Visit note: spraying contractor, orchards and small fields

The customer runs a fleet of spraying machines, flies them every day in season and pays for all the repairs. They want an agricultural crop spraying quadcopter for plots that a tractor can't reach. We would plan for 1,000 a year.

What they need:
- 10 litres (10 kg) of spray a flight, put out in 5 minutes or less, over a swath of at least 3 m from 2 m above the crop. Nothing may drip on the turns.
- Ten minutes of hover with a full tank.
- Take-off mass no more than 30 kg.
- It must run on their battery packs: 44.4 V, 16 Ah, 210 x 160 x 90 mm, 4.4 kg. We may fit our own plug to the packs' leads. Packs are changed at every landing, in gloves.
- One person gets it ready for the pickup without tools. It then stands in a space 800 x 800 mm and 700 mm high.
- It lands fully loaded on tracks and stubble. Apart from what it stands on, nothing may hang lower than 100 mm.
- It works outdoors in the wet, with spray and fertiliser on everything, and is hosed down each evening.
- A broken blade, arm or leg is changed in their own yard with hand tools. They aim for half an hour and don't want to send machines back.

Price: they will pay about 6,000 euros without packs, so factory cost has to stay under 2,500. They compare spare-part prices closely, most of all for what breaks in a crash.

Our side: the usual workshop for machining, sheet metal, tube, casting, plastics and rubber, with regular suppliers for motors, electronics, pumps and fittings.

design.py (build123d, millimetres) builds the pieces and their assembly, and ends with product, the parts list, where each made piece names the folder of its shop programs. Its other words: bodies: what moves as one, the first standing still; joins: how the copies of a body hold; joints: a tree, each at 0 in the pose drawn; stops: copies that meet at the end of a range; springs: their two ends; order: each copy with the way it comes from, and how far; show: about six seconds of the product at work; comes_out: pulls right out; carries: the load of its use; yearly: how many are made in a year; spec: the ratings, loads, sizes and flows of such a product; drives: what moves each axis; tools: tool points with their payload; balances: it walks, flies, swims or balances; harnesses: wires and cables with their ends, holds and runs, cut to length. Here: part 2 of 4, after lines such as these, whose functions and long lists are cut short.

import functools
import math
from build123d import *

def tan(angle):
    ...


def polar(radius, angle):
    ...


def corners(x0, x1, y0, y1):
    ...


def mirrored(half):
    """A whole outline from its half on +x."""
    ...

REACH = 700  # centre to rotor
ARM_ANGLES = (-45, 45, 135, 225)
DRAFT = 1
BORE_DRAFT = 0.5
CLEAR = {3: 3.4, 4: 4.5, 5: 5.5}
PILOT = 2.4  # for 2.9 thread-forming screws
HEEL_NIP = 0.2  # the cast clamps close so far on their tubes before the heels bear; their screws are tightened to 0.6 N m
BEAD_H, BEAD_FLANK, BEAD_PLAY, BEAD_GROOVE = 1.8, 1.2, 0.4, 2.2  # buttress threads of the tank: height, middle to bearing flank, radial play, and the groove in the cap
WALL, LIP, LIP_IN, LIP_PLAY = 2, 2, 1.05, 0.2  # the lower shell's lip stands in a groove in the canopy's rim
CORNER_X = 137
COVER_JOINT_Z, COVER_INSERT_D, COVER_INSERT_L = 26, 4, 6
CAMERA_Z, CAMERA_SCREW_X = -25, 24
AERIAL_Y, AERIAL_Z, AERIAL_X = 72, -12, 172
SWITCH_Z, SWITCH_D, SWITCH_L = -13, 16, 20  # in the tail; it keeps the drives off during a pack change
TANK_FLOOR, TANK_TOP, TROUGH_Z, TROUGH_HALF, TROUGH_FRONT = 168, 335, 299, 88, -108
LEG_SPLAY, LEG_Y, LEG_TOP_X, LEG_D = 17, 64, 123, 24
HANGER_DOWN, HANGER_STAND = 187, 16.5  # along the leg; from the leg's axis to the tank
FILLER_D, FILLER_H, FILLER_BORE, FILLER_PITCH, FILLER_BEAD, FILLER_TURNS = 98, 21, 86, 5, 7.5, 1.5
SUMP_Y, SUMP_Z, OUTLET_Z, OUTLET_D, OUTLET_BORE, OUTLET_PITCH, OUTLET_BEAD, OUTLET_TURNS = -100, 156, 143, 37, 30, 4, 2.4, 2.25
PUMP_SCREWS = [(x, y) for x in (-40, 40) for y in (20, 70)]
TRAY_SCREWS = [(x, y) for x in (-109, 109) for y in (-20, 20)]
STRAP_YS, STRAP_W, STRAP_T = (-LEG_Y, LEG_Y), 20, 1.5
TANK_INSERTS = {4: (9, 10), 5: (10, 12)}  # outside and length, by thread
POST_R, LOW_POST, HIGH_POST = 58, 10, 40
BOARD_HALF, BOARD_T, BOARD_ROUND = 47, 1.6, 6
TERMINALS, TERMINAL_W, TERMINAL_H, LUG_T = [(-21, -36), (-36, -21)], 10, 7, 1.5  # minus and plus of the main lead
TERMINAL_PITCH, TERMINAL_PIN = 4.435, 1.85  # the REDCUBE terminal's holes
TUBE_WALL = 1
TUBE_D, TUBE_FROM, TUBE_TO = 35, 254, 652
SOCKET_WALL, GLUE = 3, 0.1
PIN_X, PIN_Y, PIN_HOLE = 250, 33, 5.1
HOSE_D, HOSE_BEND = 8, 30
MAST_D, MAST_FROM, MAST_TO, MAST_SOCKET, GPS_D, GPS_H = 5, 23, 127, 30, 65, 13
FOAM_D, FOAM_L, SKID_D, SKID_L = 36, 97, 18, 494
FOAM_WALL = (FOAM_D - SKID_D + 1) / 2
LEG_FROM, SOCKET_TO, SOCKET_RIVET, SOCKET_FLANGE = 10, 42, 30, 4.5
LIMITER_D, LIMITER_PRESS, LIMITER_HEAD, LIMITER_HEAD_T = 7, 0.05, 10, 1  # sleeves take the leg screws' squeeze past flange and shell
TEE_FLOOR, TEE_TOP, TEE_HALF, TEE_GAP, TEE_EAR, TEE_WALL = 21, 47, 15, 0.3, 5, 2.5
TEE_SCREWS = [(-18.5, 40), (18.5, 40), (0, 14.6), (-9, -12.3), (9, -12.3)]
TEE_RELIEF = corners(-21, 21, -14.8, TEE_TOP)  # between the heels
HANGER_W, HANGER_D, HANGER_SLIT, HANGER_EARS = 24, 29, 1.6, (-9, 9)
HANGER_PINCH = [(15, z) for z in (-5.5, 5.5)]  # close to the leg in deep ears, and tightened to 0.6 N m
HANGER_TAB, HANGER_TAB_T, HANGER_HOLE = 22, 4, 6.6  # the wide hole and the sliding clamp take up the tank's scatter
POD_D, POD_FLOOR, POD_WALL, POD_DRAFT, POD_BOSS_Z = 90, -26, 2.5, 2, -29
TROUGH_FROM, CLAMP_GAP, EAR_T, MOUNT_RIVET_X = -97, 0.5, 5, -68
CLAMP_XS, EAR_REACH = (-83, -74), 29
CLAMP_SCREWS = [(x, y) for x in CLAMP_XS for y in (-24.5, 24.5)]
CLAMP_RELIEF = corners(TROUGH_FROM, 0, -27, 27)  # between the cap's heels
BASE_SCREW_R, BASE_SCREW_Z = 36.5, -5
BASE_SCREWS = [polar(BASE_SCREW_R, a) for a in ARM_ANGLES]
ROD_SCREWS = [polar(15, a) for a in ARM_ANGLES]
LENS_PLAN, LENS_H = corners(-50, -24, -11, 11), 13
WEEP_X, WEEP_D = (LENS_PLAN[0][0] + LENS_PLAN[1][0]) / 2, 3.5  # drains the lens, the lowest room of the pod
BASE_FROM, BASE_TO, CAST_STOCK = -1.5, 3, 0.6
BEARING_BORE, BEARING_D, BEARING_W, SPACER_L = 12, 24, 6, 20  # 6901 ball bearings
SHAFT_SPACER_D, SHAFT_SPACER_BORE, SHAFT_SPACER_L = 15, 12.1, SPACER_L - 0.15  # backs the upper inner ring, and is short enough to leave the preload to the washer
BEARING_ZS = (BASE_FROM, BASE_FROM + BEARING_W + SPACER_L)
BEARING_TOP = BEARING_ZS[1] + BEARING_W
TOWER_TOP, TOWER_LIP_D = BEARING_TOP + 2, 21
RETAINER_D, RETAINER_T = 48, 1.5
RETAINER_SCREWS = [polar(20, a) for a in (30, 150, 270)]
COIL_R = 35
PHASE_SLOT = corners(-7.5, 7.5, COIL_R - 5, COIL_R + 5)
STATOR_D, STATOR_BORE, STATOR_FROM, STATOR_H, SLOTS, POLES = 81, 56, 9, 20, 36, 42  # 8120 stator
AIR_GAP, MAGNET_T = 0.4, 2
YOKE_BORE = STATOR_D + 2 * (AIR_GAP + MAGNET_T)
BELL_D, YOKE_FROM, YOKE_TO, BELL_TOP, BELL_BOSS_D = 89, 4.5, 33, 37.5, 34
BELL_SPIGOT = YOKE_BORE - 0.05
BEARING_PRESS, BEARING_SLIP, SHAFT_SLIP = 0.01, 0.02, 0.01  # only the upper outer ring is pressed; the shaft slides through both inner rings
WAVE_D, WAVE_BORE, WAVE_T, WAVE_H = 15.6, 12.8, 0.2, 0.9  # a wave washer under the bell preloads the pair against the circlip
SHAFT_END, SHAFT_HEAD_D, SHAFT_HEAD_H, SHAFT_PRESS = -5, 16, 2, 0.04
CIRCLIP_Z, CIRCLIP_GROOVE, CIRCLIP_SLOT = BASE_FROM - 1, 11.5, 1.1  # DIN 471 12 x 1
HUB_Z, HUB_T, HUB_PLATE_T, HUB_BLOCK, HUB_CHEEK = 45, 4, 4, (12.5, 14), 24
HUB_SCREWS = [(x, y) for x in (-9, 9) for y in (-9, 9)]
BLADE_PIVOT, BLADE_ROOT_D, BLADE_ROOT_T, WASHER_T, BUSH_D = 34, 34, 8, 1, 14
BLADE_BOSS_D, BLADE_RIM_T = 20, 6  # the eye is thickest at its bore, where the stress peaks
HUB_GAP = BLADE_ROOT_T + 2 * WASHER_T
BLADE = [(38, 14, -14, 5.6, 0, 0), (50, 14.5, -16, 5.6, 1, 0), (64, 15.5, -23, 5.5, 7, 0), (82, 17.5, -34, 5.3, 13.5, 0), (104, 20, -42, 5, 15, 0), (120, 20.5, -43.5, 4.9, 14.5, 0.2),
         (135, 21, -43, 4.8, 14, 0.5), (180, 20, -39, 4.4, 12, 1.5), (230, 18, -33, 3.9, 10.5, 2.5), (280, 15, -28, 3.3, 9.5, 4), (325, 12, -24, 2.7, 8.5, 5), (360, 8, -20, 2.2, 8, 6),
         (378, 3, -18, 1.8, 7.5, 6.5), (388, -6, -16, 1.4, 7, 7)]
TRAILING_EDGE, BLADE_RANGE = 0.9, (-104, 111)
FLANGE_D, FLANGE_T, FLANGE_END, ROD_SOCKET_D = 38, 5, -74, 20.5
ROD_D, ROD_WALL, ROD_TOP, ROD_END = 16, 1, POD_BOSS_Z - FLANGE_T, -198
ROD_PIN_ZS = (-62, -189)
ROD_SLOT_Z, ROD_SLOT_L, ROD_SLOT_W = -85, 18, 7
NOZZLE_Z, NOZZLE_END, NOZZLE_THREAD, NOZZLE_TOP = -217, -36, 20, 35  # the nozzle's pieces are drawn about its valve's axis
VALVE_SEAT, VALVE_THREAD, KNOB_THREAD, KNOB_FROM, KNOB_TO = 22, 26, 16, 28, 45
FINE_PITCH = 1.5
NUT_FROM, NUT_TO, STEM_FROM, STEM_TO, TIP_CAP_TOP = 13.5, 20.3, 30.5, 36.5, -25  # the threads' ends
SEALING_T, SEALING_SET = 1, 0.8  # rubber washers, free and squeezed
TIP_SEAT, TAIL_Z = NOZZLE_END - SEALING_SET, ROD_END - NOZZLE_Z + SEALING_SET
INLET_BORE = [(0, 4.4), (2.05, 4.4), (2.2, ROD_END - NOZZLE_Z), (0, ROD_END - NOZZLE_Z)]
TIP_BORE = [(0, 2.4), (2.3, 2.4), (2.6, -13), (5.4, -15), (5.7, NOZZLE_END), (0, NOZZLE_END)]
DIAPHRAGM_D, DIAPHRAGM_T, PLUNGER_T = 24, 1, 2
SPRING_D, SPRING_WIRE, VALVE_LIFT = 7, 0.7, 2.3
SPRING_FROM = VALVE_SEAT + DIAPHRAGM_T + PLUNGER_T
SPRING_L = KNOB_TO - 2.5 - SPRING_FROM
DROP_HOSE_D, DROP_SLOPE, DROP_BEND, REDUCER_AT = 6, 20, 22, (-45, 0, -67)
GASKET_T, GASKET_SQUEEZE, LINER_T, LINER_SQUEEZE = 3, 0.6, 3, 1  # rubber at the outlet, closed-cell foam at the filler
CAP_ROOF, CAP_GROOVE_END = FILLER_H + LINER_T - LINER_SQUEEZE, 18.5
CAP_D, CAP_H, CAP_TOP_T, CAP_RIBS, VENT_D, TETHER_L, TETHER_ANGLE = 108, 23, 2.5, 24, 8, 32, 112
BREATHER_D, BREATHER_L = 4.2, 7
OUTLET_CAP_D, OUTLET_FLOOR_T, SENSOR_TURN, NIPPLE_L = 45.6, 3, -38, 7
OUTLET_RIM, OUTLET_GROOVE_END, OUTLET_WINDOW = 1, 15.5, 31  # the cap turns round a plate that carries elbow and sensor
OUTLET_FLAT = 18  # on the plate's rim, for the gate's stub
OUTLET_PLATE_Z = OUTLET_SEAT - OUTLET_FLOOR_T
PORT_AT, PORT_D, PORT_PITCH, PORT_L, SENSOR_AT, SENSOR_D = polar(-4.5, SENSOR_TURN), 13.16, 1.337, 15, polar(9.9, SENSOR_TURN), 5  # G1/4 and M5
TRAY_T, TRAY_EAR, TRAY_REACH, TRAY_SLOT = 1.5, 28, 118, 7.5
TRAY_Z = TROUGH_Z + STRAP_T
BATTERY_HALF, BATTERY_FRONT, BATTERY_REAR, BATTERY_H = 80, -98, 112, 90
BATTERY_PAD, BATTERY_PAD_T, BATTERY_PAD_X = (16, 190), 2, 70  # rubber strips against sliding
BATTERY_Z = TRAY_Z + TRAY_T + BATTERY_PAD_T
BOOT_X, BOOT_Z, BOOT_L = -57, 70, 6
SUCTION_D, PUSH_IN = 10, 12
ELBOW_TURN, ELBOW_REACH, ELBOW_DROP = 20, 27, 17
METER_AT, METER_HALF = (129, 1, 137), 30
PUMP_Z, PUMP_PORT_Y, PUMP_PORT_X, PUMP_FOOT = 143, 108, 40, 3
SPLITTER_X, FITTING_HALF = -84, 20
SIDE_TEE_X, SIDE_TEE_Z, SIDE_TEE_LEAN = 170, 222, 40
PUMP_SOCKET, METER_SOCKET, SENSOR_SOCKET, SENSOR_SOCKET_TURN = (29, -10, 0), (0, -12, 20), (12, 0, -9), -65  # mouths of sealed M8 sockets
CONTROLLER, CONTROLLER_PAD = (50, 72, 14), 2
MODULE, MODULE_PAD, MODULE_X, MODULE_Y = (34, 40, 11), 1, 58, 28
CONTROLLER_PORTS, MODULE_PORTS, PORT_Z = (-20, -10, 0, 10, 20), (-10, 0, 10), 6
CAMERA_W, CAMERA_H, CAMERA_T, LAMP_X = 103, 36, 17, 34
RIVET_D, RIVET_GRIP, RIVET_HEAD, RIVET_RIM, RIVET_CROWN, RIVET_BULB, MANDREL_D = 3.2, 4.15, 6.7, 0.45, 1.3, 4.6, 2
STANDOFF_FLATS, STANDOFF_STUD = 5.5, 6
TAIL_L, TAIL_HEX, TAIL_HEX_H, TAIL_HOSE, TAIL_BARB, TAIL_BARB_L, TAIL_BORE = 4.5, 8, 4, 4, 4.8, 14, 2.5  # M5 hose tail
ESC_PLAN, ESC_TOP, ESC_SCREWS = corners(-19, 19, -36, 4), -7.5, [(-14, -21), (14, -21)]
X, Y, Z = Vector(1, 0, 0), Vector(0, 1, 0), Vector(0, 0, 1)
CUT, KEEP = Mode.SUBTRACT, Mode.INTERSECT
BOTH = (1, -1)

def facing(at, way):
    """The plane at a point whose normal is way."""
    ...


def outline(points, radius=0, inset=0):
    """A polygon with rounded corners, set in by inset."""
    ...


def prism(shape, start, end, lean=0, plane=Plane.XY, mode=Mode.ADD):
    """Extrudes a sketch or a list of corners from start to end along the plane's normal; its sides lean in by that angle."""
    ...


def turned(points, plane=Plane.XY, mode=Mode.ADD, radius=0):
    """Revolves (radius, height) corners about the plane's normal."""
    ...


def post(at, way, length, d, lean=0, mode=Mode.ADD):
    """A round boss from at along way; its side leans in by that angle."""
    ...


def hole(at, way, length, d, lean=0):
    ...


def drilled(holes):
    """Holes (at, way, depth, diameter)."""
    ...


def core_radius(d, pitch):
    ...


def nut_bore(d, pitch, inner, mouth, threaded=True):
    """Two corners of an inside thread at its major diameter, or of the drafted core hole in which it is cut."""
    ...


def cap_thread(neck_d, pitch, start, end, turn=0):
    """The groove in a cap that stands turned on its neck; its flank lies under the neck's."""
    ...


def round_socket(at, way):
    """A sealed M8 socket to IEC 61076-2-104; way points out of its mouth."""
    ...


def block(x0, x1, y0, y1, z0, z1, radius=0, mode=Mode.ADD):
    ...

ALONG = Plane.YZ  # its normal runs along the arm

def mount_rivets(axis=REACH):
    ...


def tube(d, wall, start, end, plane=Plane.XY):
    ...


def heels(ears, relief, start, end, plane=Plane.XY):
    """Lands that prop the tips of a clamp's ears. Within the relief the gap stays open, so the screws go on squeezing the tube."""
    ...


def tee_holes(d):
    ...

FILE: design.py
def tee_half(holes=()):
    """About the skid's axis, z up the leg. Two of these castings clamp leg and skid; the inner one is tapped."""
    socket, collar = LEG_D / 2 + TEE_WALL, SKID_D / 2 + TEE_WALL
    ears = [outline(corners(-half, half, z0, z1), 3.5) for half, z0, z1 in ((22.5, 35.5, 44.5), (12.5, -15.8, TEE_FLOOR + 2))]
    with BuildPart() as tee:
        turned([(0, -TEE_HALF - 1), (collar, 0.3 - TEE_HALF), (collar, TEE_HALF - 0.3), (0, TEE_HALF + 1)], Plane.XZ)
        turned([(0, TEE_FLOOR - 3.2), (socket, TEE_FLOOR - 2.2), (socket, TEE_TOP - 0.3), (0, TEE_TOP + 1)])
        for ear in ears:
            prism(ear, TEE_GAP, TEE_EAR, POD_DRAFT, ALONG)
        split(bisect_by=ALONG.offset(TEE_GAP))
        heels(ears, TEE_RELIEF, TEE_GAP, HEEL_NIP / 2, ALONG)
        hole(-Y * (TEE_HALF + 1), Y, 2 * TEE_HALF + 2, SKID_D)
        turned([(0, TEE_FLOOR - 0.8), (LEG_D / 2, TEE_FLOOR), (LEG_D / 2, TEE_TOP + 2), (0, TEE_TOP + 2)], mode=CUT)
        for y, z in TEE_SCREWS:
            hole((TEE_EAR, y, z), X, 12, 6.2, -POD_DRAFT)
        drilled(holes)
    return tee.part


def make_outer_tee_half():
    return tee_half(tee_holes(CLEAR[3]))


def make_inner_tee_half():
    return tee_half(tee_holes(3))


def make_skid():
    with BuildPart() as skid:
        tube(SKID_D, TUBE_WALL, -SKID_L / 2, SKID_L / 2, Plane.XZ)
    return skid.part


def make_foot_sleeve():
    with BuildPart() as sleeve:
        tube(FOAM_D, FOAM_WALL, -FOAM_L / 2, FOAM_L / 2, Plane.XZ)
    return sleeve.part


def hanger_section():
    """A collar with a lug that is slit into two ears, and a tab that lies on the tank's flank."""
    reach = HANGER_PINCH[0][0] + 4
    with BuildSketch() as section:
        Circle(HANGER_D / 2)
        add(outline(corners(0, reach, *HANGER_EARS), 1))
        fillet(section.vertices().filter_by_position(Axis.X, 0, HANGER_D / 2), 1.5)
        add(outline(corners(-HANGER_STAND, HANGER_TAB_T - HANGER_STAND, -HANGER_TAB - 8, 3), 1))
        add(outline([(HANGER_TAB_T - HANGER_STAND, -15), (-6, -12), (HANGER_TAB_T - HANGER_STAND, 0)]))
        Circle(LEG_D / 2, mode=CUT)
    return section.sketch


def tab_hole():
    return [((HANGER_TAB_T - HANGER_STAND, -HANGER_TAB, 0), -X, HANGER_TAB_T, HANGER_HOLE)]


def pinch_holes():
    return [((x, HANGER_EARS[1], z), -Y, HANGER_EARS[1] - HANGER_SLIT / 2, CLEAR[3]) for x, z in HANGER_PINCH]


def pinch_threads():
    return [((x, -HANGER_SLIT / 2, z), -Y, -HANGER_EARS[0], 3) for x, z in HANGER_PINCH]


def make_tank_hanger():
    with BuildPart() as hanger:
        prism(hanger_section(), -HANGER_W / 2, HANGER_W / 2)
        block(0, HANGER_D, -HANGER_SLIT / 2, HANGER_SLIT / 2, -HANGER_W, HANGER_W, mode=CUT)
        drilled(tab_hole() + pinch_holes() + pinch_threads())
    return hanger.part


def mount_threads():
    return [((x, y, -CLAMP_GAP), -Z, EAR_T + 1, 3) for x, y in CLAMP_SCREWS] + [((x, y, POD_BOSS_Z), Z, 6, 3) for x, y in ROD_SCREWS]


def mount_holes():
    """For the rivet, the speed controller's screws, and a drain in the floor"""
    return [*mount_rivets(0), *[((x, y, POD_FLOOR), Z, POD_WALL, CLEAR[3]) for x, y in [*ESC_SCREWS, (0, COIL_R)]]]


def clamp_ears():
    return outline(corners(CLAMP_XS[0] - 5, CLAMP_XS[1] + 5, -EAR_REACH, EAR_REACH), 4)


def half_clamp(side, end):
    """Half of the clamp round the arm tube, with its ears."""
    with BuildPart() as half:
        post(X * TROUGH_FROM, X, end - TROUGH_FROM, TUBE_D + 2 * SOCKET_WALL)
        prism(corners(TROUGH_FROM, end, -30, 30), side * CLAMP_GAP, side * 25, DRAFT, mode=KEEP)
        prism(clamp_ears(), side * CLAMP_GAP, side * (CLAMP_GAP + EAR_T), POD_DRAFT)
    return half.part


def mount_room():
    with BuildPart() as room:
        post((0, 0, 0), -Z, -POD_FLOOR - POD_WALL, POD_D - 2 * POD_WALL, POD_DRAFT)
        fillet(room.faces().sort_by(Axis.Z)[0].edges(), 1)
        prism(outline(LENS_PLAN, 5, 1.5), 0, POD_FLOOR + POD_WALL, POD_DRAFT)
        for angle in ARM_ANGLES:  # bosses for the motor
            prism(outline(corners(BASE_SCREW_R - 5.2, 50, -5.2, 5.2), 5), BASE_FROM, POD_FLOOR, -POD_DRAFT, Plane.XY.rotated((0, 0, angle)), CUT)
    return room.part


def make_motor_mount(holes=True):
    with BuildPart() as mount:
        post((0, 0, 0), -Z, -POD_FLOOR, POD_D, POD_DRAFT)
        fillet(mount.faces().sort_by(Axis.Z)[0].edges(), 2)
        add(half_clamp(-1, -37))
        prism(outline(LENS_PLAN, 5), POD_FLOOR, -12, -POD_DRAFT)
        turned([(10, POD_FLOOR), (FLANGE_D / 2 + 0.5, POD_FLOOR), (FLANGE_D / 2, POD_BOSS_Z), (11, POD_BOSS_Z)])
        split(bisect_by=Plane.XY.offset(-CLAMP_GAP), keep=Keep.BOTTOM)
        add(mount_room(), mode=CUT)
        hole(X * (TUBE_TO - REACH + 12), -X, 72, TUBE_D)
        prism(outline(LENS_PLAN, 5, 4), POD_FLOOR + POD_WALL, POD_FLOOR, POD_DRAFT, mode=CUT)  # the lamp's window
        for x, y in BASE_SCREWS:
            hole((x, y, BASE_FROM), -Z, 4, CLEAR[3], -POD_DRAFT)
            hole((x, y, BASE_SCREW_Z), -Z, 30, 6.2, -POD_DRAFT)
        drilled(mount_threads() + mount_holes() if holes else [])
    return mount.part


def make_clamp_cap():
    with BuildPart() as cap:
        add(half_clamp(1, -POD_D / 2 - 0.5))
        heels(clamp_ears(), CLAMP_RELIEF, CLAMP_GAP, HEEL_NIP - CLAMP_GAP)
        with BuildPart(mode=CUT):
            post(X * (TUBE_TO - REACH + 1), -X, 60, TUBE_D)
            prism(corners(-120, TUBE_TO - REACH + 0.5, -30, 30), 0, 25, DRAFT, mode=KEEP)
        for x, y in CLAMP_SCREWS:
            hole((x, y, CLAMP_GAP), Z, EAR_T, 3.2, -POD_DRAFT)
    return cap.part


def make_lamp_lens():
    with BuildPart() as lens:
        prism(outline(LENS_PLAN, 5), 0, -LENS_H, 5)
        fillet(lens.faces().sort_by(Axis.Z)[0].edges(), 3)
        with BuildPart(mode=CUT) as room:
            prism(outline(LENS_PLAN, 5, WALL), 0, WALL - LENS_H, 5)
            fillet(room.faces().sort_by(Axis.Z)[0].edges(), 1)
        hole((WEEP_X, 0, WALL - LENS_H), -Z, WALL, WEEP_D, POD_DRAFT)
    return lens.part


def base_threads():
    return [((x, y, BASE_FROM), Z, BASE_TO - BASE_FROM + 0.5, 3) for x, y in BASE_SCREWS + RETAINER_SCREWS]


def make_stator_base(stock=0):
    """With stock, the casting."""
    lean, seat, bore, top = 0.5 * bool(stock), STATOR_BORE / 2 - 0.025 + stock, (BEARING_D - BEARING_PRESS) / 2 - stock, STATOR_FROM + STATOR_H
    spigot, foot, lip = POD_D / 2 - POD_WALL - 0.2, BASE_FROM - stock, TOWER_LIP_D / 2 - stock
    slip = (BEARING_D + BEARING_SLIP) / 2
    lower_seat = [(bore, foot + 0.4)] if stock else [(bore, BEARING_ZS[1]), (slip, BEARING_ZS[1] - 1), (slip, foot + 0.4)]
    with BuildPart() as base:
        turned([(bore if stock else slip + 0.4, foot), (spigot + stock, foot), (spigot + stock, -0.2 - stock), (POD_D / 2 + stock, -0.2 - stock), (POD_D / 2 + stock / 2, BASE_TO), (29.6, BASE_TO), (29.4, STATOR_FROM + stock),
                (seat + lean, STATOR_FROM + stock), (seat, top - 0.5), (seat - 0.5, top), (25.6, top), (24.8, BASE_TO), (15.4, BASE_TO), (14.6, TOWER_TOP), (lip - lean / 3, TOWER_TOP),
                (lip, BEARING_TOP - stock), (bore - lean, BEARING_TOP - stock), *lower_seat])
        for k in range(6):
            prism(corners(13.5, 26.5, -1.3, 1.3), BASE_TO, 20, 1.5, Plane.XY.rotated((0, 0, 60 * k)))
        prism(outline(PHASE_SLOT, 4.5), BASE_TO, BASE_TO - 6, 3, mode=CUT)
        drilled([] if stock else base_threads())
    return base.part


def make_bearing_spacer():
    with BuildPart() as spacer:
        turned(corners(TOWER_LIP_D / 2, BEARING_D / 2 - 0.05, 0, SPACER_L))
        chamfer(spacer.faces().sort_by(Axis.Z)[-1].outer_wire().edges(), 0.3)
    return spacer.part


def make_shaft_spacer():
    with BuildPart() as spacer:
        turned(corners(SHAFT_SPACER_BORE / 2, SHAFT_SPACER_D / 2, 0, SHAFT_SPACER_L))
        chamfer(spacer.faces().sort_by(Axis.Z)[-1].outer_wire().edges(), 0.3)
    return spacer.part


def make_bearing_retainer():
    with BuildPart() as retainer:
        with BuildSketch():
            Circle(RETAINER_D / 2)
            Circle(TOWER_LIP_D / 2, mode=CUT)
            with Locations(*RETAINER_SCREWS):
                Circle(CLEAR[3] / 2, mode=CUT)
        extrude(amount=RETAINER_T)
    return retainer.part


def make_stator_core():
    with BuildPart() as core:
        with BuildSketch(Plane.XY.offset(STATOR_FROM)):
            with PolarLocations(COIL_R, SLOTS):
                Rectangle(10, 2.4)
            with PolarLocations(STATOR_D / 2, SLOTS):
                Rectangle(2.4, 5.4)
            Circle(STATOR_BORE / 2 + 2.5)
            Circle(STATOR_D / 2, mode=KEEP)
            Circle(STATOR_BORE / 2, mode=CUT)
        extrude(amount=STATOR_H)
    return core.part


def make_stator_winding():
    with BuildPart() as winding:
        with Locations((0, 0, STATOR_FROM + STATOR_H / 2)), PolarLocations(COIL_R, SLOTS):
            Box(8, 5, STATOR_H + 5)
            Box(8, 2.4, STATOR_H, mode=CUT)
        turned(corners(30.5, 32, STATOR_FROM - 2, STATOR_FROM - 0.5))
    return winding.part


def make_magnet_ring():
    with BuildPart() as magnets:
        with BuildSketch(Plane.XY.offset(STATOR_FROM)):
            Circle(YOKE_BORE / 2 - 0.025)
            Circle(STATOR_D / 2 + AIR_GAP, mode=CUT)
            with PolarLocations(STATOR_D / 2 + AIR_GAP, POLES):
                Rectangle(3, 1, mode=CUT)
        extrude(amount=STATOR_H)
    return magnets.part


def make_rotor_yoke():
    with BuildPart() as yoke:
        turned(corners(YOKE_BORE / 2, BELL_D / 2, YOKE_FROM, YOKE_TO))
        chamfer(yoke.faces().sort_by(Axis.Z)[-1].edges(), 0.3)
    return yoke.part


def bell_threads():
    return [((x, y, HUB_Z), -Z, 8, 3) for x, y in HUB_SCREWS]


def make_bell_cap(stock=0):
    """With stock, the casting."""
    lean, bore, spigot, rim, roof = 0.3 * bool(stock), BEARING_BORE / 2 - stock, BELL_SPIGOT / 2 + stock, BELL_D / 2, BELL_TOP - 2.5
    foot, boss = BEARING_TOP - stock, BELL_BOSS_D / 2
    with BuildPart() as cap:
        turned([(bore, foot + WAVE_H), (7.9, foot + WAVE_H), (8.6, HUB_Z - 6), (14.8, HUB_Z - 6), (15.6, roof), (38, roof), (40.4, YOKE_TO), (40.8, foot), (spigot, foot), (spigot, YOKE_TO - stock),
                (rim, YOKE_TO - stock), (rim, YOKE_TO + 1.5), (40, BELL_TOP), (boss + 1.5, BELL_TOP), (boss + 0.3, BELL_TOP + 1.5), (boss, HUB_Z + stock), (bore - lean, HUB_Z + stock)])
        for k in range(12):  # fan ribs under the roof, and a vent between each two
            prism(corners(15.9, 40.5, -0.9, 0.9), roof + 0.5, roof - 2.2, 4, Plane.XY.rotated((0, 0, 30 * k)))
            prism(outline(corners(35, 37.8, -5, 5), 1.2), roof, BELL_TOP, 4, Plane.XY.rotated((0, 0, 30 * k + 15)), CUT)
        if not stock:
            chamfer(cap.edges().filter_by(GeomType.CIRCLE).group_by(Axis.Z)[-1].sort_by(SortBy.RADIUS)[0], 0.5)
            drilled(bell_threads())
    return cap.part


def shaft_profile():
    """(radius, z) from the circlip's end up to the head."""
    r, seat, head = (BEARING_BORE - SHAFT_SLIP) / 2, (BEARING_BORE + SHAFT_PRESS) / 2, SHAFT_HEAD_D / 2 - 0.025
    return [(r - 0.5, SHAFT_END), (r, SHAFT_END + 0.5), (r, BEARING_TOP + WAVE_H), (seat, BEARING_TOP + WAVE_H + 1), (seat, HUB_Z), (head, HUB_Z), (head, HUB_Z + SHAFT_HEAD_H)]


def make_rotor_shaft():
    with BuildPart() as shaft:
        turned([(0, SHAFT_END + 2.5), (1.45, SHAFT_END), *shaft_profile(), (0, HUB_Z + SHAFT_HEAD_H)])
        turned(corners(CIRCLIP_GROOVE / 2, BEARING_BORE, CIRCLIP_Z, CIRCLIP_Z + CIRCLIP_SLOT), mode=CUT)
    return shaft.part


def hub_plan():
    x, y = HUB_BLOCK
    with BuildSketch() as plan:
        SlotCenterToCenter(2 * BLADE_PIVOT, HUB_CHEEK)
        add(outline(mirrored([(x, -y), (x + 16, -y + 6), (x + 16, y - 6), (x, y)])))
        fillet([v for v in plan.vertices() if x + 1 < abs(v.X) < BLADE_PIVOT - 1], 10)
    return plan.sketch


def hub_holes(top):
    return [((x, y, top), -Z, top, CLEAR[3]) for x, y in HUB_SCREWS]


def pivot_holes(top):
    return [((side * BLADE_PIVOT, 0, top), -Z, top, PIN_HOLE) for side in BOTH]


def make_propeller_hub():
    x, y = HUB_BLOCK
    with BuildPart() as hub:
        prism(hub_plan(), 0, HUB_T)
        block(-x, x, -y, y, HUB_T, HUB_T + HUB_GAP)
        hole((0, 0, 0), Z, HUB_T + HUB_GAP, SHAFT_HEAD_D)  # centres on the shaft's head
        drilled(hub_holes(HUB_T + HUB_GAP) + pivot_holes(HUB_T + HUB_GAP))
    return hub.part


def make_hub_plate(reamed=True):
    with BuildPart() as plate:
        prism(hub_plan(), 0, HUB_PLATE_T)
        hole((0, 0, 0), Z, HUB_PLATE_T, 8)
        drilled(hub_holes(HUB_PLATE_T))
        drilled(pivot_holes(HUB_PLATE_T) if reamed else [])
    return plate.part


def make_blade_bush():
    with BuildPart() as bush:
        turned(corners(PIN_HOLE / 2, BUSH_D / 2 - 0.05, 0, HUB_GAP - 0.2))
        chamfer(bush.faces().sort_by(Axis.Z)[-1].outer_wire().edges(), 0.3)
    return bush.part


def camber(row, u, hand=1):
    """The point of a blade's mean line at the share u of its chord, about the blade's pivot."""
    radius, lead, trail, _, angle, rise = row
    y = lead + (trail - lead) * u
    return Vector(radius - BLADE_PIVOT, hand * y, rise + y * tan(angle) + min(angle, 10) * 0.012 * (lead - trail) * u * (1 - u))


def aerofoil(row, hand):
    shares = (0.02, 0.08, 0.2, 0.4, 0.6, 0.8, 1)
    half = [(row[3] - TRAILING_EDGE * 0.6) * 1.3 * math.sqrt(u) * (1 - u) + TRAILING_EDGE / 2 * math.sqrt(u) for u in shares]
    upper, lower = [[camber(row, u, hand) + Z * side * h for u, h in zip(shares, half)] for side in BOTH]
    steps = [math.sqrt(u) for u in shares]
    skin = Edge.make_spline([*upper[::-1], camber(row, 0, hand), *lower], parameters=[*[1 - s for s in steps[::-1]], 1, *[1 + s for s in steps]])
    return Face(Wire([skin, Edge.make_line(lower[-1], upper[-1])]))


@functools.cache
def blade(hand):
    with BuildPart() as vane:
        loft([aerofoil(row, hand) for row in BLADE])
        r, z, boss, rim = BLADE_ROOT_D / 2, BLADE_ROOT_T / 2, BLADE_BOSS_D / 2, BLADE_RIM_T / 2
        face = [(r - 0.05, rim), (boss + 0.5, rim), (boss, z), (BUSH_D / 2 + 0.05, z)]
        turned([*[(a, -b) for a, b in face[::-1]], (r, 0), *face], Plane.XY.rotated((0, 0, 180)))
        hole(-Z * z, Z, 2 * z, BUSH_D + 0.1)
    return vane.part


def make_blade_ccw():
    return blade(1)


def make_blade_cw():
    return blade(-1)


def rod_pins(which, d, drop=0):
    """The screw holes that pin the drop rod in its two sockets."""
    return [((0, -ROD_SOCKET_D / 2, ROD_PIN_ZS[k] - drop), Y, 4.5, d) for k in which]


def make_rod_flange(holes=True):
    with BuildPart() as flange:
        post(Z * POD_BOSS_Z, -Z, FLANGE_T, FLANGE_D, DRAFT)
        post(Z * ROD_TOP, -Z, ROD_TOP - FLANGE_END, ROD_SOCKET_D + 2 * (ROD_TOP - ROD_PIN_ZS[0]) * tan(BORE_DRAFT), BORE_DRAFT)
        fillet(flange.edges().filter_by(GeomType.CIRCLE).group_by(Axis.Z)[1].sort_by(SortBy.RADIUS)[0], 1.2)
        hole(Z * ROD_TOP, -Z, ROD_TOP - FLANGE_END, ROD_D + GLUE, -BORE_DRAFT)
        drilled([((x, y, POD_BOSS_Z), -Z, FLANGE_T, CLEAR[3]) for x, y in ROD_SCREWS])
        drilled(rod_pins([0], 3.1) if holes else [])
    return flange.part


def make_drop_rod():
    with BuildPart() as rod:
        tube(ROD_D, ROD_WALL, ROD_END, ROD_TOP)
        with BuildSketch(ALONG):
            with Locations((0, ROD_SLOT_Z)):
                SlotOverall(ROD_SLOT_L, ROD_SLOT_W, rotation=90)
        extrude(amount=-ROD_D, mode=CUT)
        drilled(rod_pins([0, 1], PILOT))
    return rod.part


VALVE = Plane((0, 0, 0), x_dir=Z, z_dir=-X)


def tail_thread():
    return [((0, 0, ROD_END - NOZZLE_Z), -Z, 5, 5)]


def make_nozzle_body():
    """Liquid comes down into the ring chamber, lifts the diaphragm off the middle tube, and goes through that to the tip."""
    floor = ROD_END - NOZZLE_Z
    with BuildPart() as body:
        turned([(0, NOZZLE_END), (NOZZLE_THREAD / 2 - 0.6, NOZZLE_END), (NOZZLE_THREAD / 2, NOZZLE_END + 0.6), (NOZZLE_THREAD / 2, TIP_CAP_TOP), (9, TIP_CAP_TOP + 1), (9, -14), (6.5, -11), (6.5, floor - 5), (11, floor - 4),
                (11, floor - 2), (ROD_SOCKET_D / 2, floor - 1.5), (ROD_SOCKET_D / 2, NOZZLE_TOP), (0, NOZZLE_TOP)])
        turned([(0, 0), (6.2, 0), (8.8, 2.5), (VALVE_THREAD / 2 - 0.5, 7.5), (VALVE_THREAD / 2, 10), (VALVE_THREAD / 2, NUT_TO - 1.2),
                (DIAPHRAGM_D / 2, NUT_TO - 0.2), (DIAPHRAGM_D / 2, VALVE_SEAT), (0, VALVE_SEAT)], VALVE)
        turned([(4.2, 4.5), (7.2, 4.5), (9.5, 8), (9.7, VALVE_SEAT), (3.8, VALVE_SEAT)], VALVE, CUT)
        hole(X, -X, VALVE_SEAT + 1, 3.6, -BORE_DRAFT)
        hole((0.5, 0, 6.4), -X, 7, 3, -BORE_DRAFT)
        turned(INLET_BORE, mode=CUT)
        hole(Z * floor, Z, NOZZLE_TOP, ROD_D + GLUE, -BORE_DRAFT)
        turned(TIP_BORE, mode=CUT)
        drilled(rod_pins([1], 3.1, NOZZLE_Z) + tail_thread())
    return body.part


def grip_ribs(count, radius, width, start, end, height=1):
    for k in range(count):
        prism(outline(corners(radius - 1.2, radius + height, -width / 2, width / 2), 0.7), start, end, DRAFT, Plane.XY.rotated((0, 0, k * 360 / count)))


def make_valve_nut():
    seat, core, neck = VALVE_SEAT + 0.8 * DIAPHRAGM_T, core_radius(VALVE_THREAD, FINE_PITCH), KNOB_THREAD / 2
    with BuildPart() as nut:
        turned([(16, NUT_FROM), (15.8, seat + 1), (14, seat + 3), (10, seat + 3.5), (9.6, KNOB_FROM), (neck, KNOB_FROM), (neck, STEM_TO - 1.2), (neck - 0.7, STEM_TO - 0.5), (4.8, STEM_TO - 0.5),
                (5, seat + 5), (7, seat + 3), (9.5, seat), (core - 0.1, seat), (core, NUT_TO), *nut_bore(VALVE_THREAD, FINE_PITCH, NUT_TO - 0.1, NUT_FROM)])
        grip_ribs(8, 15.8, 3, NUT_FROM, seat)
    return nut.part


def make_valve_knob():
    r, core, floor = KNOB_THREAD / 2, core_radius(KNOB_THREAD, FINE_PITCH), SPRING_FROM + SPRING_L
    with BuildPart() as knob:
        turned([(r + 0.3, KNOB_FROM), (10.8, KNOB_FROM), (10.4, KNOB_TO - 1), (9.4, KNOB_TO), (0, KNOB_TO), (0, floor - 1.5), (2.4, floor - 1.5), (2.7, floor), (core - 0.2, floor),
                (core, STEM_TO), *nut_bore(KNOB_THREAD, FINE_PITCH, STEM_TO - 0.1, STEM_FROM), (r + 0.1, STEM_FROM - 0.1)])
        grip_ribs(10, 10.6, 2.6, KNOB_FROM, KNOB_TO - 2)
    return knob.part


def make_valve_plunger():
    with BuildPart() as plunger:
        turned([(0, 0), (5.5, 0), (5.4, PLUNGER_T), (2.7, PLUNGER_T), (2.4, PLUNGER_T + 2), (0, PLUNGER_T + 2)])
    return plunger.part

def make_valve_spring():
    with BuildPart() as spring:
        tube(SPRING_D, SPRING_WIRE, 0, SPRING_L)
    return spring.part


def flat_ring(d, bore, thick):
    with BuildPart() as ring:
        turned(corners(bore / 2, d / 2, 0, thick))
    return ring.part


def make_diaphragm():
    return flat_ring(DIAPHRAGM_D, 0, DIAPHRAGM_T)


def make_nozzle_cap():
    core, floor = core_radius(NOZZLE_THREAD, FINE_PITCH), TIP_SEAT - 3
    with BuildPart() as cap:
        turned([(13, TIP_CAP_TOP), (12.6, floor - 1), (11, floor - 6), (9, floor - 6), (8.6, floor - 2.5), (6.2, floor - 2.5), (6.2, floor), (core - 0.1, floor), (core, NOZZLE_END - 0.5),
                *nut_bore(NOZZLE_THREAD, FINE_PITCH, NOZZLE_END - 0.4, TIP_CAP_TOP)])
        grip_ribs(8, 12.8, 2.4, TIP_CAP_TOP, floor)
        grip_ribs(2, 12.8, 3.4, TIP_CAP_TOP, floor + 3, 4)
    return cap.part


def make_nozzle_screen():
    with BuildPart() as screen:
        turned([(3.5, -1), (7.5, -1), (7.5, 0), (4.5, 0), (4.5, 18), (0, 18), (0, 17), (3.5, 17)])
        with Locations((0, 0, 9)), PolarLocations(4, 6):
            Box(3, 1.5, 13, mode=CUT)
    return screen.part


def make_fan_tip():
    """The usual flat fan tip, with a flange of 15."""
    with BuildPart() as tip:
        turned([(3, 0), (7.5, 0), (7.5, -2), (6, -2), (5.5, -10), (0.6, -10), (0.6, -7), (3, -5)])
        prism([(-1.2, -10), (1.2, -10), (0, -8)], -7, 7, plane=ALONG, mode=CUT)
    return tip.part


def make_filler_cap(threaded=True):
    """Its thread is too deep to strip off a core, and is cut after moulding"""
    r, bore, top = CAP_D / 2, FILLER_D / 2 + BEAD_PLAY, CAP_ROOF + CAP_TOP_T
    with BuildPart() as cap:
        turned([(bore + 1, top - CAP_H), (r - 0.2, top - CAP_H), (r - 0.6, top - 1), (r - 2.5, top + 0.5), (r - 5.5, top + 0.5), (r - 6, top), (VENT_D / 2, top), (VENT_D / 2, CAP_ROOF),
                (bore, CAP_ROOF), (bore + 0.35, top - CAP_H + 1)])
        grip_ribs(CAP_RIBS, r - 0.6, 6, top - CAP_H, top - 3, 1.8)
        post((TETHER_L, 0, top), Z, 3, 4.4, DRAFT)
        if threaded:
            cap_thread(FILLER_D, FILLER_PITCH, FILLER_BEAD, CAP_GROOVE_END, TETHER_ANGLE)
    return cap.part


def make_vent_plug():
    """About the cap's top: a breather on a tether."""
    with BuildPart() as plug:
        with BuildSketch():
            Circle(11)
            Rectangle(TETHER_L, 6, align=(Align.MIN, Align.CENTER))
            with Locations((TETHER_L, 0)):
                Circle(8)
                Circle(2, mode=CUT)
        extrude(amount=1.5)
        turned([(0, -5), (VENT_D / 2 - 0.3, -5), (VENT_D / 2 + 0.9, -CAP_TOP_T), (VENT_D / 2 + 0.3, -CAP_TOP_T), (VENT_D / 2 + 0.3, 0), (7, 0), (6.5, 5), (5, 6), (0, 6)])
        hole(-Z * 5, Z, 11, 2.6, 2)
        hole(-Z * 5, Z, BREATHER_L, BREATHER_D - 0.3)
    return plug.part


def make_breather_valve():
    """About its mouth. Its lips part to let air into the tank, and liquid from inside presses them shut"""
    r = BREATHER_D / 2
    with BuildPart() as valve:
        post((0, 0, 0), -Z, BREATHER_L + 4, BREATHER_D)
        prism(mirrored([(0.5, -BREATHER_L - 4), (r + 0.1, -BREATHER_L), (r + 0.1, 0)]), -r - 1, r + 1, plane=Plane.XZ, mode=KEEP)
        hole((0, 0, 0), -Z, BREATHER_L, 2.6)
        block(-0.05, 0.05, -1.2, 1.2, -BREATHER_L - 4, -BREATHER_L, mode=CUT)
    return valve.part


def make_filler_gasket():
    return flat_ring(FILLER_D + 1.8, FILLER_BORE, LINER_T)


def make_outlet_gasket():
    return flat_ring(OUTLET_D + BEAD_PLAY, OUTLET_BORE, GASKET_T)


def make_outlet_cap(threaded=True):
    """About the sump's neck. Its thread is cut after moulding"""
    r, bore, roof = OUTLET_CAP_D / 2, OUTLET_D / 2 + BEAD_PLAY, SUMP_Z - OUTLET_PLATE_Z
    top = roof + CAP_TOP_T
    with BuildPart() as cap:
        turned([(bore + 0.8, OUTLET_RIM), (r + 0.3, OUTLET_RIM), (r, top - 1.2), (r - 1.2, top), (OUTLET_WINDOW / 2, top), (OUTLET_WINDOW / 2, roof), (bore - 0.1, roof), (bore + 0.1, OUTLET_RIM + 0.7)])
        grip_ribs(12, r, 3, OUTLET_RIM, top - 2)
        if threaded:
            cap_thread(OUTLET_D, OUTLET_PITCH, OUTLET_BEAD, OUTLET_GROOVE_END)
    return cap.part


def make_outlet_plate(tapped=True):
    with BuildPart() as plate:
        post((0, 0, 0), Z, OUTLET_FLOOR_T, OUTLET_D + 0.2, DRAFT)
        split(bisect_by=ALONG.offset(-OUTLET_FLAT))
        post((*PORT_AT, OUTLET_FLOOR_T), Z, PORT_L - OUTLET_FLOOR_T, 18.4, DRAFT)
        hole((*PORT_AT, 0), Z, PORT_L, *((PORT_D, 0) if tapped else (PORT_D - 2, DRAFT)))
        hole((*SENSOR_AT, 0), Z, OUTLET_FLOOR_T, SENSOR_D + 0.2)
    return plate.part


def make_strainer():
    """Screws into the outlet's port from inside"""
    with BuildPart() as strainer:
        turned([(4.5, -NIPPLE_L), (PORT_D / 2, -NIPPLE_L), (PORT_D / 2, 0), (9.5, 0), (9.5, 24), (0, 24), (0, 23), (8.5, 23), (8.5, 1.5), (4.5, 1.5)])
        with Locations((0, 0, 11.5)), PolarLocations(9, 10):
            Box(3, 3.5, 19, mode=CUT)
    return strainer.part


def make_level_sensor():
    with BuildPart() as sensor:
        turned([(0, -13.5), (4, -13.5), (4, 0), (SENSOR_D / 2, 0), (SENSOR_D / 2, 11), (1.9, 11.6), (1.9, 30), (0, 30)])
        round_socket(SENSOR_SOCKET, X)
    return sensor.part


def tray_floor():
    with BuildSketch() as floor:
        add(outline(corners(-BATTERY_HALF, BATTERY_HALF, BATTERY_FRONT, BATTERY_REAR), 8))
        for side in BOTH:
            with Locations(*[(side * 38, y) for y in range(-63, 90, 20)]):
                SlotOverall(56, 7, rotation=side * 30, mode=CUT)
    return floor.sketch


def make_battery_tray():
    wall, top = TROUGH_HALF - 1, TANK_TOP - TRAY_Z
    with BuildPart() as tray:
        with BuildSketch(Plane.XZ) as ear:
            add(outline([(BATTERY_HALF, 0), (wall, 0), (wall, top), (TRAY_REACH, top), (TRAY_REACH, top + TRAY_T), (wall - TRAY_T, top + TRAY_T), (wall - TRAY_T, TRAY_T), (BATTERY_HALF, TRAY_T)]))
            for x, z, radius in ((wall, 0, 2), (wall, top, 1), (wall - TRAY_T, top + TRAY_T, 2), (wall - TRAY_T, TRAY_T, 1)):
                fillet(ear.vertices().sort_by_distance((x, z, 0))[0], radius * TRAY_T)
        extrude(amount=TRAY_EAR, both=True)
        mirror(about=ALONG)
        prism(tray_floor(), 0, TRAY_T)
        with BuildSketch(Plane.XY.offset(top)), Locations(*TRAY_SCREWS):
            SlotOverall(TRAY_SLOT, CLEAR[4])
        extrude(amount=TRAY_T, mode=CUT)
    return tray.part


def make_battery():
    front, rear = Plane.XZ.offset(-BATTERY_FRONT), Plane.XZ.offset(-BATTERY_REAR)
    with BuildPart() as battery:
        block(-BATTERY_HALF, BATTERY_HALF, BATTERY_FRONT, BATTERY_REAR, 0, BATTERY_H)
        fillet(battery.edges(), 4)
        for side in BOTH:
            prism(outline(corners(side * 48, side * 75, 64, 85), 3), 0, 1.5, plane=front)  # bumpers
            prism(outline(corners(side * 48, side * 75, 5, 26), 3), 0, 1.5, plane=front)
            prism(outline(corners(BATTERY_FRONT + 22, BATTERY_REAR - 22, 10, 80), 4), side * BATTERY_HALF, side * (BATTERY_HALF - 0.8), plane=ALONG, mode=CUT)
        prism(outline(mirrored([(42, 12), (42, 52), (28, 70)]), 4), 0, -1.5, plane=front, mode=CUT)
        prism(outline(mirrored([(30, 20), (30, 46), (20, 60)]), 3), -1.5, -0.3, plane=front)
        prism(outline(corners(-60, 60, BATTERY_FRONT + 22, BATTERY_REAR - 22), 6), BATTERY_H, BATTERY_H - 0.8, mode=CUT)
        prism(outline(corners(-36, 36, BATTERY_REAR - 8, BATTERY_REAR + 24), 7), 50, 66)  # handle
        block(-28, 28, BATTERY_REAR, BATTERY_REAR + 17, 50, 66, mode=CUT)
        prism(outline(corners(BOOT_X - 11, BOOT_X + 11, BOOT_Z - 8, BOOT_Z + 8), 5), 0, -BOOT_L, plane=rear)  # the leads' boot
    return battery.part


def make_battery_strap():
    with BuildPart() as strap:
        prism(outline(corners(-BATTERY_HALF - STRAP_T, BATTERY_HALF + STRAP_T, TROUGH_Z, BATTERY_Z + BATTERY_H + STRAP_T), 2), -STRAP_W / 2, STRAP_W / 2, plane=Plane.XZ)
        block(-BATTERY_HALF, BATTERY_HALF, -STRAP_W, STRAP_W, TRAY_Z, BATTERY_Z + BATTERY_H, mode=CUT)
    return strap.part


def push_in_port(mouth, way, d, length):
    """A push-in socket for a tube of diameter d; way points out of its mouth."""
    r = d / 2
    turned([(0, -length), (r + 1.5, -length), (r + 3, -PUSH_IN - 1), (r + 3, -3), (r + 1, -3), (r + 1, -1.5), (r + 2.5, -1.5), (r + 2.5, 0), (0, 0)], facing(mouth, way))


def push_in_ports(ports):
    for mouth, way, d, length in ports:
        push_in_port(mouth, way, d, length)
    for mouth, way, d, length in ports:
        hole(mouth, -way, PUSH_IN, d)
        hole(mouth, -way, length + 1.5, d - 2.5)


def make_outlet_elbow():
    with BuildPart() as elbow:
        with BuildSketch():
            RegularPolygon(8, 6, major_radius=False)
        extrude(amount=-5.5)
        post((0, 0, 0), Z, NIPPLE_L, PORT_D)
        turned([(0, -5.5), (8.8, -5.5), (8.8, -ELBOW_DROP - 6), (6, -ELBOW_DROP - 9), (0, -ELBOW_DROP - 9)])
        push_in_ports([(Vector(ELBOW_REACH, 0, -ELBOW_DROP), X, SUCTION_D, ELBOW_REACH)])
        hole(Z * NIPPLE_L, -Z, NIPPLE_L + ELBOW_DROP + 4.5, 8)
    return elbow.part


def make_hose_tee():
    with BuildPart() as tee:
        Box(12, 12, 12)
        fillet(tee.edges(), 2)
        push_in_ports([(way * FITTING_HALF, way, HOSE_D, FITTING_HALF - 4) for way in (Y, -Y, -Z)])
        Box(6, 6, 6, mode=CUT)
    return tee.part


def make_hose_reducer():
    with BuildPart() as reducer:
        push_in_ports([(way * (FITTING_HALF - 2), way, d, FITTING_HALF - 2) for way, d in ((-X, HOSE_D), (X, DROP_HOSE_D))])
    return reducer.part


def make_flow_meter():
    with BuildPart() as meter:
        turned(corners(0, 17, -12, 12), radius=3)
        with PolarLocations(17, 4, 45):
            Cylinder(3.5, 14)
        round_socket(METER_SOCKET, Z)
        push_in_ports([(way * METER_HALF, way, SUCTION_D, METER_HALF) for way in (Y, -Y)])
    return meter.part


def make_pump():
    """About its shaft, under the tank's middle: the motor in front, the diaphragm head behind."""
    foot = TANK_FLOOR - PUMP_Z
    with BuildPart() as pump:
        turned([(0, -22), (19, -22), (21, -20), (21, 50), (23, 54), (23, 90), (0, 90)], facing((0, 0, 0), Y))
        prism(outline(corners(-24, 24, -24, 24), 9), -88, -130, plane=Plane.XZ)
        block(-47, 47, 12, 78, foot - PUMP_FOOT, foot, 5)
        block(-12, 12, 14, 76, 15, foot - 1)
        round_socket(PUMP_SOCKET, X)
        push_in_ports([(Vector(side * PUMP_PORT_X, PUMP_PORT_Y, 0), side * X, d, PUMP_PORT_X) for side, d in ((1, SUCTION_D), (-1, HOSE_D))])
        drilled([((x, y, foot), -Z, PUMP_FOOT, CLEAR[5]) for x, y in PUMP_SCREWS])
        turned([(0, -22), (3.05, -22), (3.05, -10), (16, -10), (16, 42), (3.05, 42), (3.05, 62), (12, 62), (12, 80), (0, 80)], facing((0, 0, 0), Y), CUT)
    return pump.part


def make_pump_rotor():
    with BuildPart() as rotor:
        post(-Y * 21, Y, 85, 6)
        post(-Y * 9.5, Y, 51.4, 31)
        post((1, 64, 0), Y, 12, 18)  # the eccentric
    return rotor.part


ELBOW = Pos(PORT_AT[0], SUMP_Y + PORT_AT[1], OUTLET_PLATE_Z - SEALING_SET) * Rot(0, 0, ELBOW_TURN)
SPLITTER = Plane((SPLITTER_X, PUMP_PORT_Y, PUMP_Z), x_dir=Z, z_dir=-Y).location
SIDE_TEES = [Pos(side * SIDE_TEE_X, 0, SIDE_TEE_Z) * Rot(0, side * SIDE_TEE_LEAN, 0) for side in BOTH]
REDUCER = Pos(*REDUCER_AT) * Rot(0, DROP_SLOPE, 0)


def mouth(place, at, way):
    """A socket's mouth and the way out of it, as placed."""
    start = (place * Pos(at)).position
    return start, (place * Pos(Vector(at) + way)).position - start


def hose_along(path, d):
    with BuildPart() as length:
        with BuildSketch(facing(path @ 0, path % 0)):
            Circle(d / 2)
            Circle(d / 2 - 1.25 + 0.25 * (d < HOSE_D), mode=CUT)
        sweep(path=path)
    return length.part


def hose(d, start, through, end):
    """A length of tube from one push-in socket to another."""
    (a, out), (b, back) = start, end
    with BuildLine() as path:
        Line(a - out * PUSH_IN, a + out * 2)
        Spline(a + out * 2, *through, b + back * 2, tangents=(out, -back))
        Line(b + back * 2, b - back * PUSH_IN)
    return hose_along(path.wire(), d)


def make_sump_hose():
    return hose(SUCTION_D, mouth(ELBOW, (ELBOW_REACH, 0, -ELBOW_DROP), X), [(104, -75, 127)], mouth(Pos(METER_AT), -Y * METER_HALF, -Y))


def make_suction_hose():
    return hose(SUCTION_D, mouth(Pos(METER_AT), Y * METER_HALF, Y), [(106, 87, 140)], (Vector(PUMP_PORT_X, PUMP_PORT_Y, PUMP_Z), X))


def make_delivery_hose():
    return hose_along(Edge.make_line((PUSH_IN - PUMP_PORT_X, PUMP_PORT_Y, PUMP_Z), (SPLITTER_X + FITTING_HALF - PUSH_IN, PUMP_PORT_Y, PUMP_Z)), HOSE_D)


def feed_hose(port, through, tee):
    """From a port of the splitter to a side tee, in straights and bends that the tube bears."""
    (a, out), (b, back) = mouth(SPLITTER, port * FITTING_HALF, port), mouth(tee, -Z * FITTING_HALF, -Z)
    points = [a - out * PUSH_IN, a + out * 38, *map(Vector, through), b + back * 55, b - back * PUSH_IN]
    with BuildLine() as path:
        here = points[0]
        for corner, ahead in zip(points[1:], points[2:]):
            come, go = (corner - here).normalized(), (ahead - corner).normalized()
            leg = HOSE_BEND * tan(come.get_angle(go) / 2)
            Line(here, corner - come * leg)
            here = corner + go * leg
            TangentArc(corner - come * leg, here, tangent=come)
        Line(here, points[-1])
    return hose_along(path.wire(), HOSE_D)


def make_left_feed_hose():
    return feed_hose(Y, [(-146, 40, 140), (-50, -42, 155), (45, -42, 158)], SIDE_TEES[0])


def make_right_feed_hose():
    return feed_hose(-Z, [(-152, 166, 150)], SIDE_TEES[1])


def make_drop_hose():
    start, way = mouth(REDUCER, X * (FITTING_HALF - 2 - PUSH_IN), X)
    turn = start + way * ((-DROP_BEND * (1 + way.Z) - start.X) / way.X)
    upright = Vector(0, 0, turn.Z - DROP_BEND * way.X)
    with BuildLine() as path:
        Line(start, turn)
        TangentArc(turn, upright, tangent=way)
        Line(upright, (0, 0, NOZZLE_Z + TAIL_Z + TAIL_HEX_H))
    return hose_along(path.wire(), DROP_HOSE_D)


def cased_module(size, ports, ends):
    """A cased board with a row of JST GH sockets in one end or both."""
    x, y, z = size
    with BuildPart() as case:
        block(-x / 2, x / 2, -y / 2, y / 2, 0, z, 1)
        chamfer(case.faces().sort_by(Axis.Z)[-1].edges(), 0.8)
        block(4 - x / 2, x / 2 - 4, 6 - y / 2, y / 2 - 6, z - 0.4, z, 2, CUT)
        with Locations(*[(px, side * y / 2, PORT_Z) for px in ports for side in ends]):
            Box(7, 6.4, 4.8, mode=CUT)
    return case.part


def make_flight_controller():
    return cased_module(CONTROLLER, CONTROLLER_PORTS, BOTH)


def make_module():
    return cased_module(MODULE, MODULE_PORTS, [1])


def pad(size, thick):
    with BuildPart() as sheet:
        block(2 - size[0] / 2, size[0] / 2 - 2, 2 - size[1] / 2, size[1] / 2 - 2, 0, thick, 3)
    return sheet.part


def make_controller_pad():
    return pad(CONTROLLER, CONTROLLER_PAD)


def make_battery_pad():
    return pad(BATTERY_PAD, BATTERY_PAD_T)


def make_module_pad():
    return pad(MODULE, MODULE_PAD)


def board_holes():
    return [polar(POST_R, angle) for angle in ARM_ANGLES]


def make_distribution_board():
    with BuildPart() as board:
        block(-BOARD_HALF, BOARD_HALF, -BOARD_HALF, BOARD_HALF, 0, BOARD_T, BOARD_ROUND)
        drilled([((x, y, 0), Z, BOARD_T, 3.2) for x, y in board_holes()])
        with Locations(*TERMINALS), GridLocations(TERMINAL_PITCH, TERMINAL_PITCH, 3, 3):
            Hole(TERMINAL_PIN / 2)
    return board.part


def make_power_terminal():
    with BuildPart() as terminal:
        block(-TERMINAL_W / 2, TERMINAL_W / 2, -TERMINAL_W / 2, TERMINAL_W / 2, 0, TERMINAL_H)
        hole((0, 0, 0), Z, TERMINAL_H, 5)
    return terminal.part


def make_camera():
    """About its back; z looks forward."""
    with BuildPart() as camera:
        with BuildSketch():
            SlotOverall(CAMERA_W, CAMERA_H)
        extrude(amount=CAMERA_T)
        fillet(camera.faces().sort_by(Axis.Z)[-1].edges(), 2)
        prism(outline(mirrored([(32, 14), (22, 24)]), 1), 0, CAMERA_T - 4)
        with BuildSketch(Plane.XY.offset(CAMERA_T)):
            SlotOverall(CAMERA_W - 8, CAMERA_H - 8)
        extrude(amount=-1.5, mode=CUT)
        turned(corners(7, 10, CAMERA_T - 2, CAMERA_T + 1))
        for side in BOTH:
            hole((side * LAMP_X, 0, CAMERA_T), -Z, 4, 18)
            hole((side * CAMERA_SCREW_X, 0, 0), Z, 8, 3)
    return camera.part


def make_camera_glass(d):
    with BuildPart() as glass:
        turned([(0, 0), (d / 2, 0), (d / 2, 2), (d / 3, 3), (0, 3.5)])
    return glass.part


def make_gps_antenna():
    with BuildPart() as puck:
        turned([(0, 0), (GPS_D / 2 - 3, 0), (GPS_D / 2 + 1, 6), (GPS_D / 2 - 10, GPS_H - 1), (0, GPS_H)], radius=3)
        post((0, 0, 0), -Z, 8, 12, 10)
        hole(Z * 6, -Z, 14, MAST_D + GLUE)
    return puck.part


def make_aerial():
    """About the shell's wall: z stands out of it, y is up."""
    out = AERIAL_X - CORNER_X
    with BuildPart() as aerial:
        turned([(0, -9), (3.175, -9), (3.175, 0), (5, 0), (5, 10), (4, 11), (4, out), (0, out)])
        turned([(0, -6), (4.6, -6), (4.6, 30), (3.8, 34), (3, 123), (2, 125), (0, 125)], facing(Z * out, (0, -1, 0.12)))
    return aerial.part


def make_tail_switch():
    """About the shell's wall: z stands out of it."""
    r = SWITCH_D / 2
    with BuildPart() as switch:
        turned([(0, -SWITCH_L), (r - 1, -SWITCH_L), (r - 1, -10), (r, -10), (r, 0), (r + 1.5, 0), (r + 1.5, 1), (r + 0.5, 2), (r - 2, 2), (r - 2, 3.5), (0, 3.5)])
    return switch.part


# Standard parts
def hexagon(flats, start, end, mode=Mode.ADD):
    prism([polar(flats / math.sqrt(3), 60 * k) for k in range(6)], start, end, mode=mode)


def shank(d, length, tip=0.12):
    return [(0, -length), (d / 2 - tip * d, -length), (d / 2, tip * d * (1 + (tip > 0.2)) - length), (d / 2, 0)]


@functools.cache
def make_button_screw(d, length):
    """ISO 7380."""
    r, high = 0.95 * d, 0.55 * d
    with BuildPart() as screw:
        turned([*shank(d, length), (r, 0), (r, 0.15 * high), (0.8 * r, 0.62 * high), (0.45 * r, high), (0, high)])
        hexagon(d / 2 + 0.5, 0.35 * high, high, CUT)
    return screw.part


@functools.cache
def make_tapping_screw(length):
    with BuildPart() as screw:
        turned([*shank(2.9, length, 0.3), (2.75, 0), (2.75, 1.4), (1.8, 2.4), (0, 2.4)])
        block(-1.4, 1.4, -0.3, 0.3, 1.2, 2.4, mode=CUT)
        block(-0.3, 0.3, -1.4, 1.4, 1.2, 2.4, mode=CUT)
    return screw.part


@functools.cache
def make_locknut(d):
    """ISO 10511."""
    flats, body, high = {4: (7, 3.2, 5), 5: (8, 4.7, 6.2)}[d]
    with BuildPart() as nut:
        hexagon(flats, 0, body)
        post(Z * body, Z, high - body, 0.94 * flats, 15)
        hole((0, 0, 0), Z, high, d)
    return nut.part


def make_aerial_nut():
    with BuildPart() as nut:
        hexagon(8, 0, 2)
        hole((0, 0, 0), Z, 2, 6.35)
    return nut.part


def make_switch_nut():
    with BuildPart() as nut:
        hexagon(SWITCH_D + 3, 0, 2.5)
        hole((0, 0, 0), Z, 2.5, SWITCH_D)
    return nut.part


def make_insert(d):
    """Blind, and wide enough for the fastened piece to bear on its face; the knurl is left off"""
    outside, length = TANK_INSERTS[d]
    with BuildPart() as insert:
        post((0, 0, 0), -Z, length, outside)
        hole((0, 0, 0), -Z, length - 1.5, d)
    return insert.part


def make_canopy_insert():
    with BuildPart() as insert:
        tube(COVER_INSERT_D, 0.5, -COVER_INSERT_L, 0)
    return insert.part


def make_limiter():
    bore, r, head, length = CLEAR[4] / 2, (LIMITER_D + LIMITER_PRESS) / 2, LIMITER_HEAD / 2, SOCKET_FLANGE + WALL
    with BuildPart() as limiter:
        turned([(bore, -length), (r - 0.3, -length), (r, 0.3 - length), (r, 0), (head, 0), (head, LIMITER_HEAD_T), (bore, LIMITER_HEAD_T)])
    return limiter.part


def make_wave_washer():
    wave = (WAVE_H - WAVE_T) / 2
    rims = [Edge.make_spline([(*polar(d / 2, a), wave + polar(wave, 3 * a)[0]) for a in range(0, 360, 10)], periodic=True) for d in (WAVE_BORE, WAVE_D)]
    with BuildPart() as washer:
        extrude(Face.make_surface_from_curves(*rims), amount=WAVE_T, dir=Z)
    return washer.part


def make_bearing_inner():
    return flat_ring(15.8, BEARING_BORE, BEARING_W)


def make_bearing_outer():
    with BuildPart() as ring:
        turned([(7.95, 0.3), (10.2, 0.3), (10.2, 0), (BEARING_D / 2, 0), (BEARING_D / 2, BEARING_W), (10.2, BEARING_W), (10.2, BEARING_W - 0.3), (7.95, BEARING_W - 0.3)])
    return ring.part


def make_circlip():
    inner = CIRCLIP_GROOVE / 2
    with BuildPart() as ring:
        with BuildSketch():
            with Locations((0, 0.36)):
                Circle(inner + 1.44)
            with Locations((0, -0.6 * inner)):
                Rectangle(10, inner + 3.3, align=(Align.CENTER, Align.MAX))
            Circle(inner + 3.3, mode=KEEP)
            Circle(inner, mode=CUT)
            Rectangle(3.3, 2 * inner, align=(Align.CENTER, Align.MAX), mode=CUT)
            with Locations((-3.35, -6.5), (3.35, -6.5)):
                Circle(0.85, mode=CUT)
        extrude(amount=1)
    return ring.part


def make_blind_rivet():
    """As set: the mandrel has swollen its blind end."""
    r, bore, back = RIVET_D / 2, MANDREL_D / 2, -RIVET_GRIP
    tail = (0.54 * RIVET_D, back - RIVET_D)
    with BuildPart() as body:
        with BuildSketch(Plane.XZ):
            with BuildLine():
                Polyline((RIVET_HEAD / 2, RIVET_RIM), (RIVET_HEAD / 2, 0), (r, 0), (r, back))
                Spline((r, back), (RIVET_BULB / 2, back - 0.4 * RIVET_D), tail, tangents=((1, 0), (-0.2, -1)))
                Polyline(tail, (bore, back - RIVET_D), (bore, RIVET_CROWN))
                ThreePointArc((bore, RIVET_CROWN), (0.32 * RIVET_HEAD, RIVET_RIM + 0.72 * (RIVET_CROWN - RIVET_RIM)), (RIVET_HEAD / 2, RIVET_RIM))
            make_face()
        revolve(axis=Axis.Z)
    return body.part


def make_rivet_mandrel():
    tail = -Z * (RIVET_GRIP + RIVET_D)
    with BuildPart() as mandrel:
        post(tail, Z, 0.3 * RIVET_CROWN - tail.Z, MANDREL_D)  # broken off inside the head
        post(tail, -Z, 0.4 * RIVET_D, 0.92 * RIVET_D)
        fillet(mandrel.edges().group_by(Axis.Z)[0], 0.25 * RIVET_D)
    return mandrel.part


def standoff_bar(length):
    post((0, 0, 0), Z, length, 1.18 * STANDOFF_FLATS)
    chamfer(edges().filter_by(GeomType.CIRCLE), 0.08 * STANDOFF_FLATS)
    prism([polar(STANDOFF_FLATS / math.sqrt(3), 30 + 60 * k) for k in range(6)], 0, length, mode=KEEP)


def make_board_standoff():
    with BuildPart() as standoff:
        standoff_bar(LOW_POST)
        hole((0, 0, 0), Z, LOW_POST, 3)
    return standoff.part
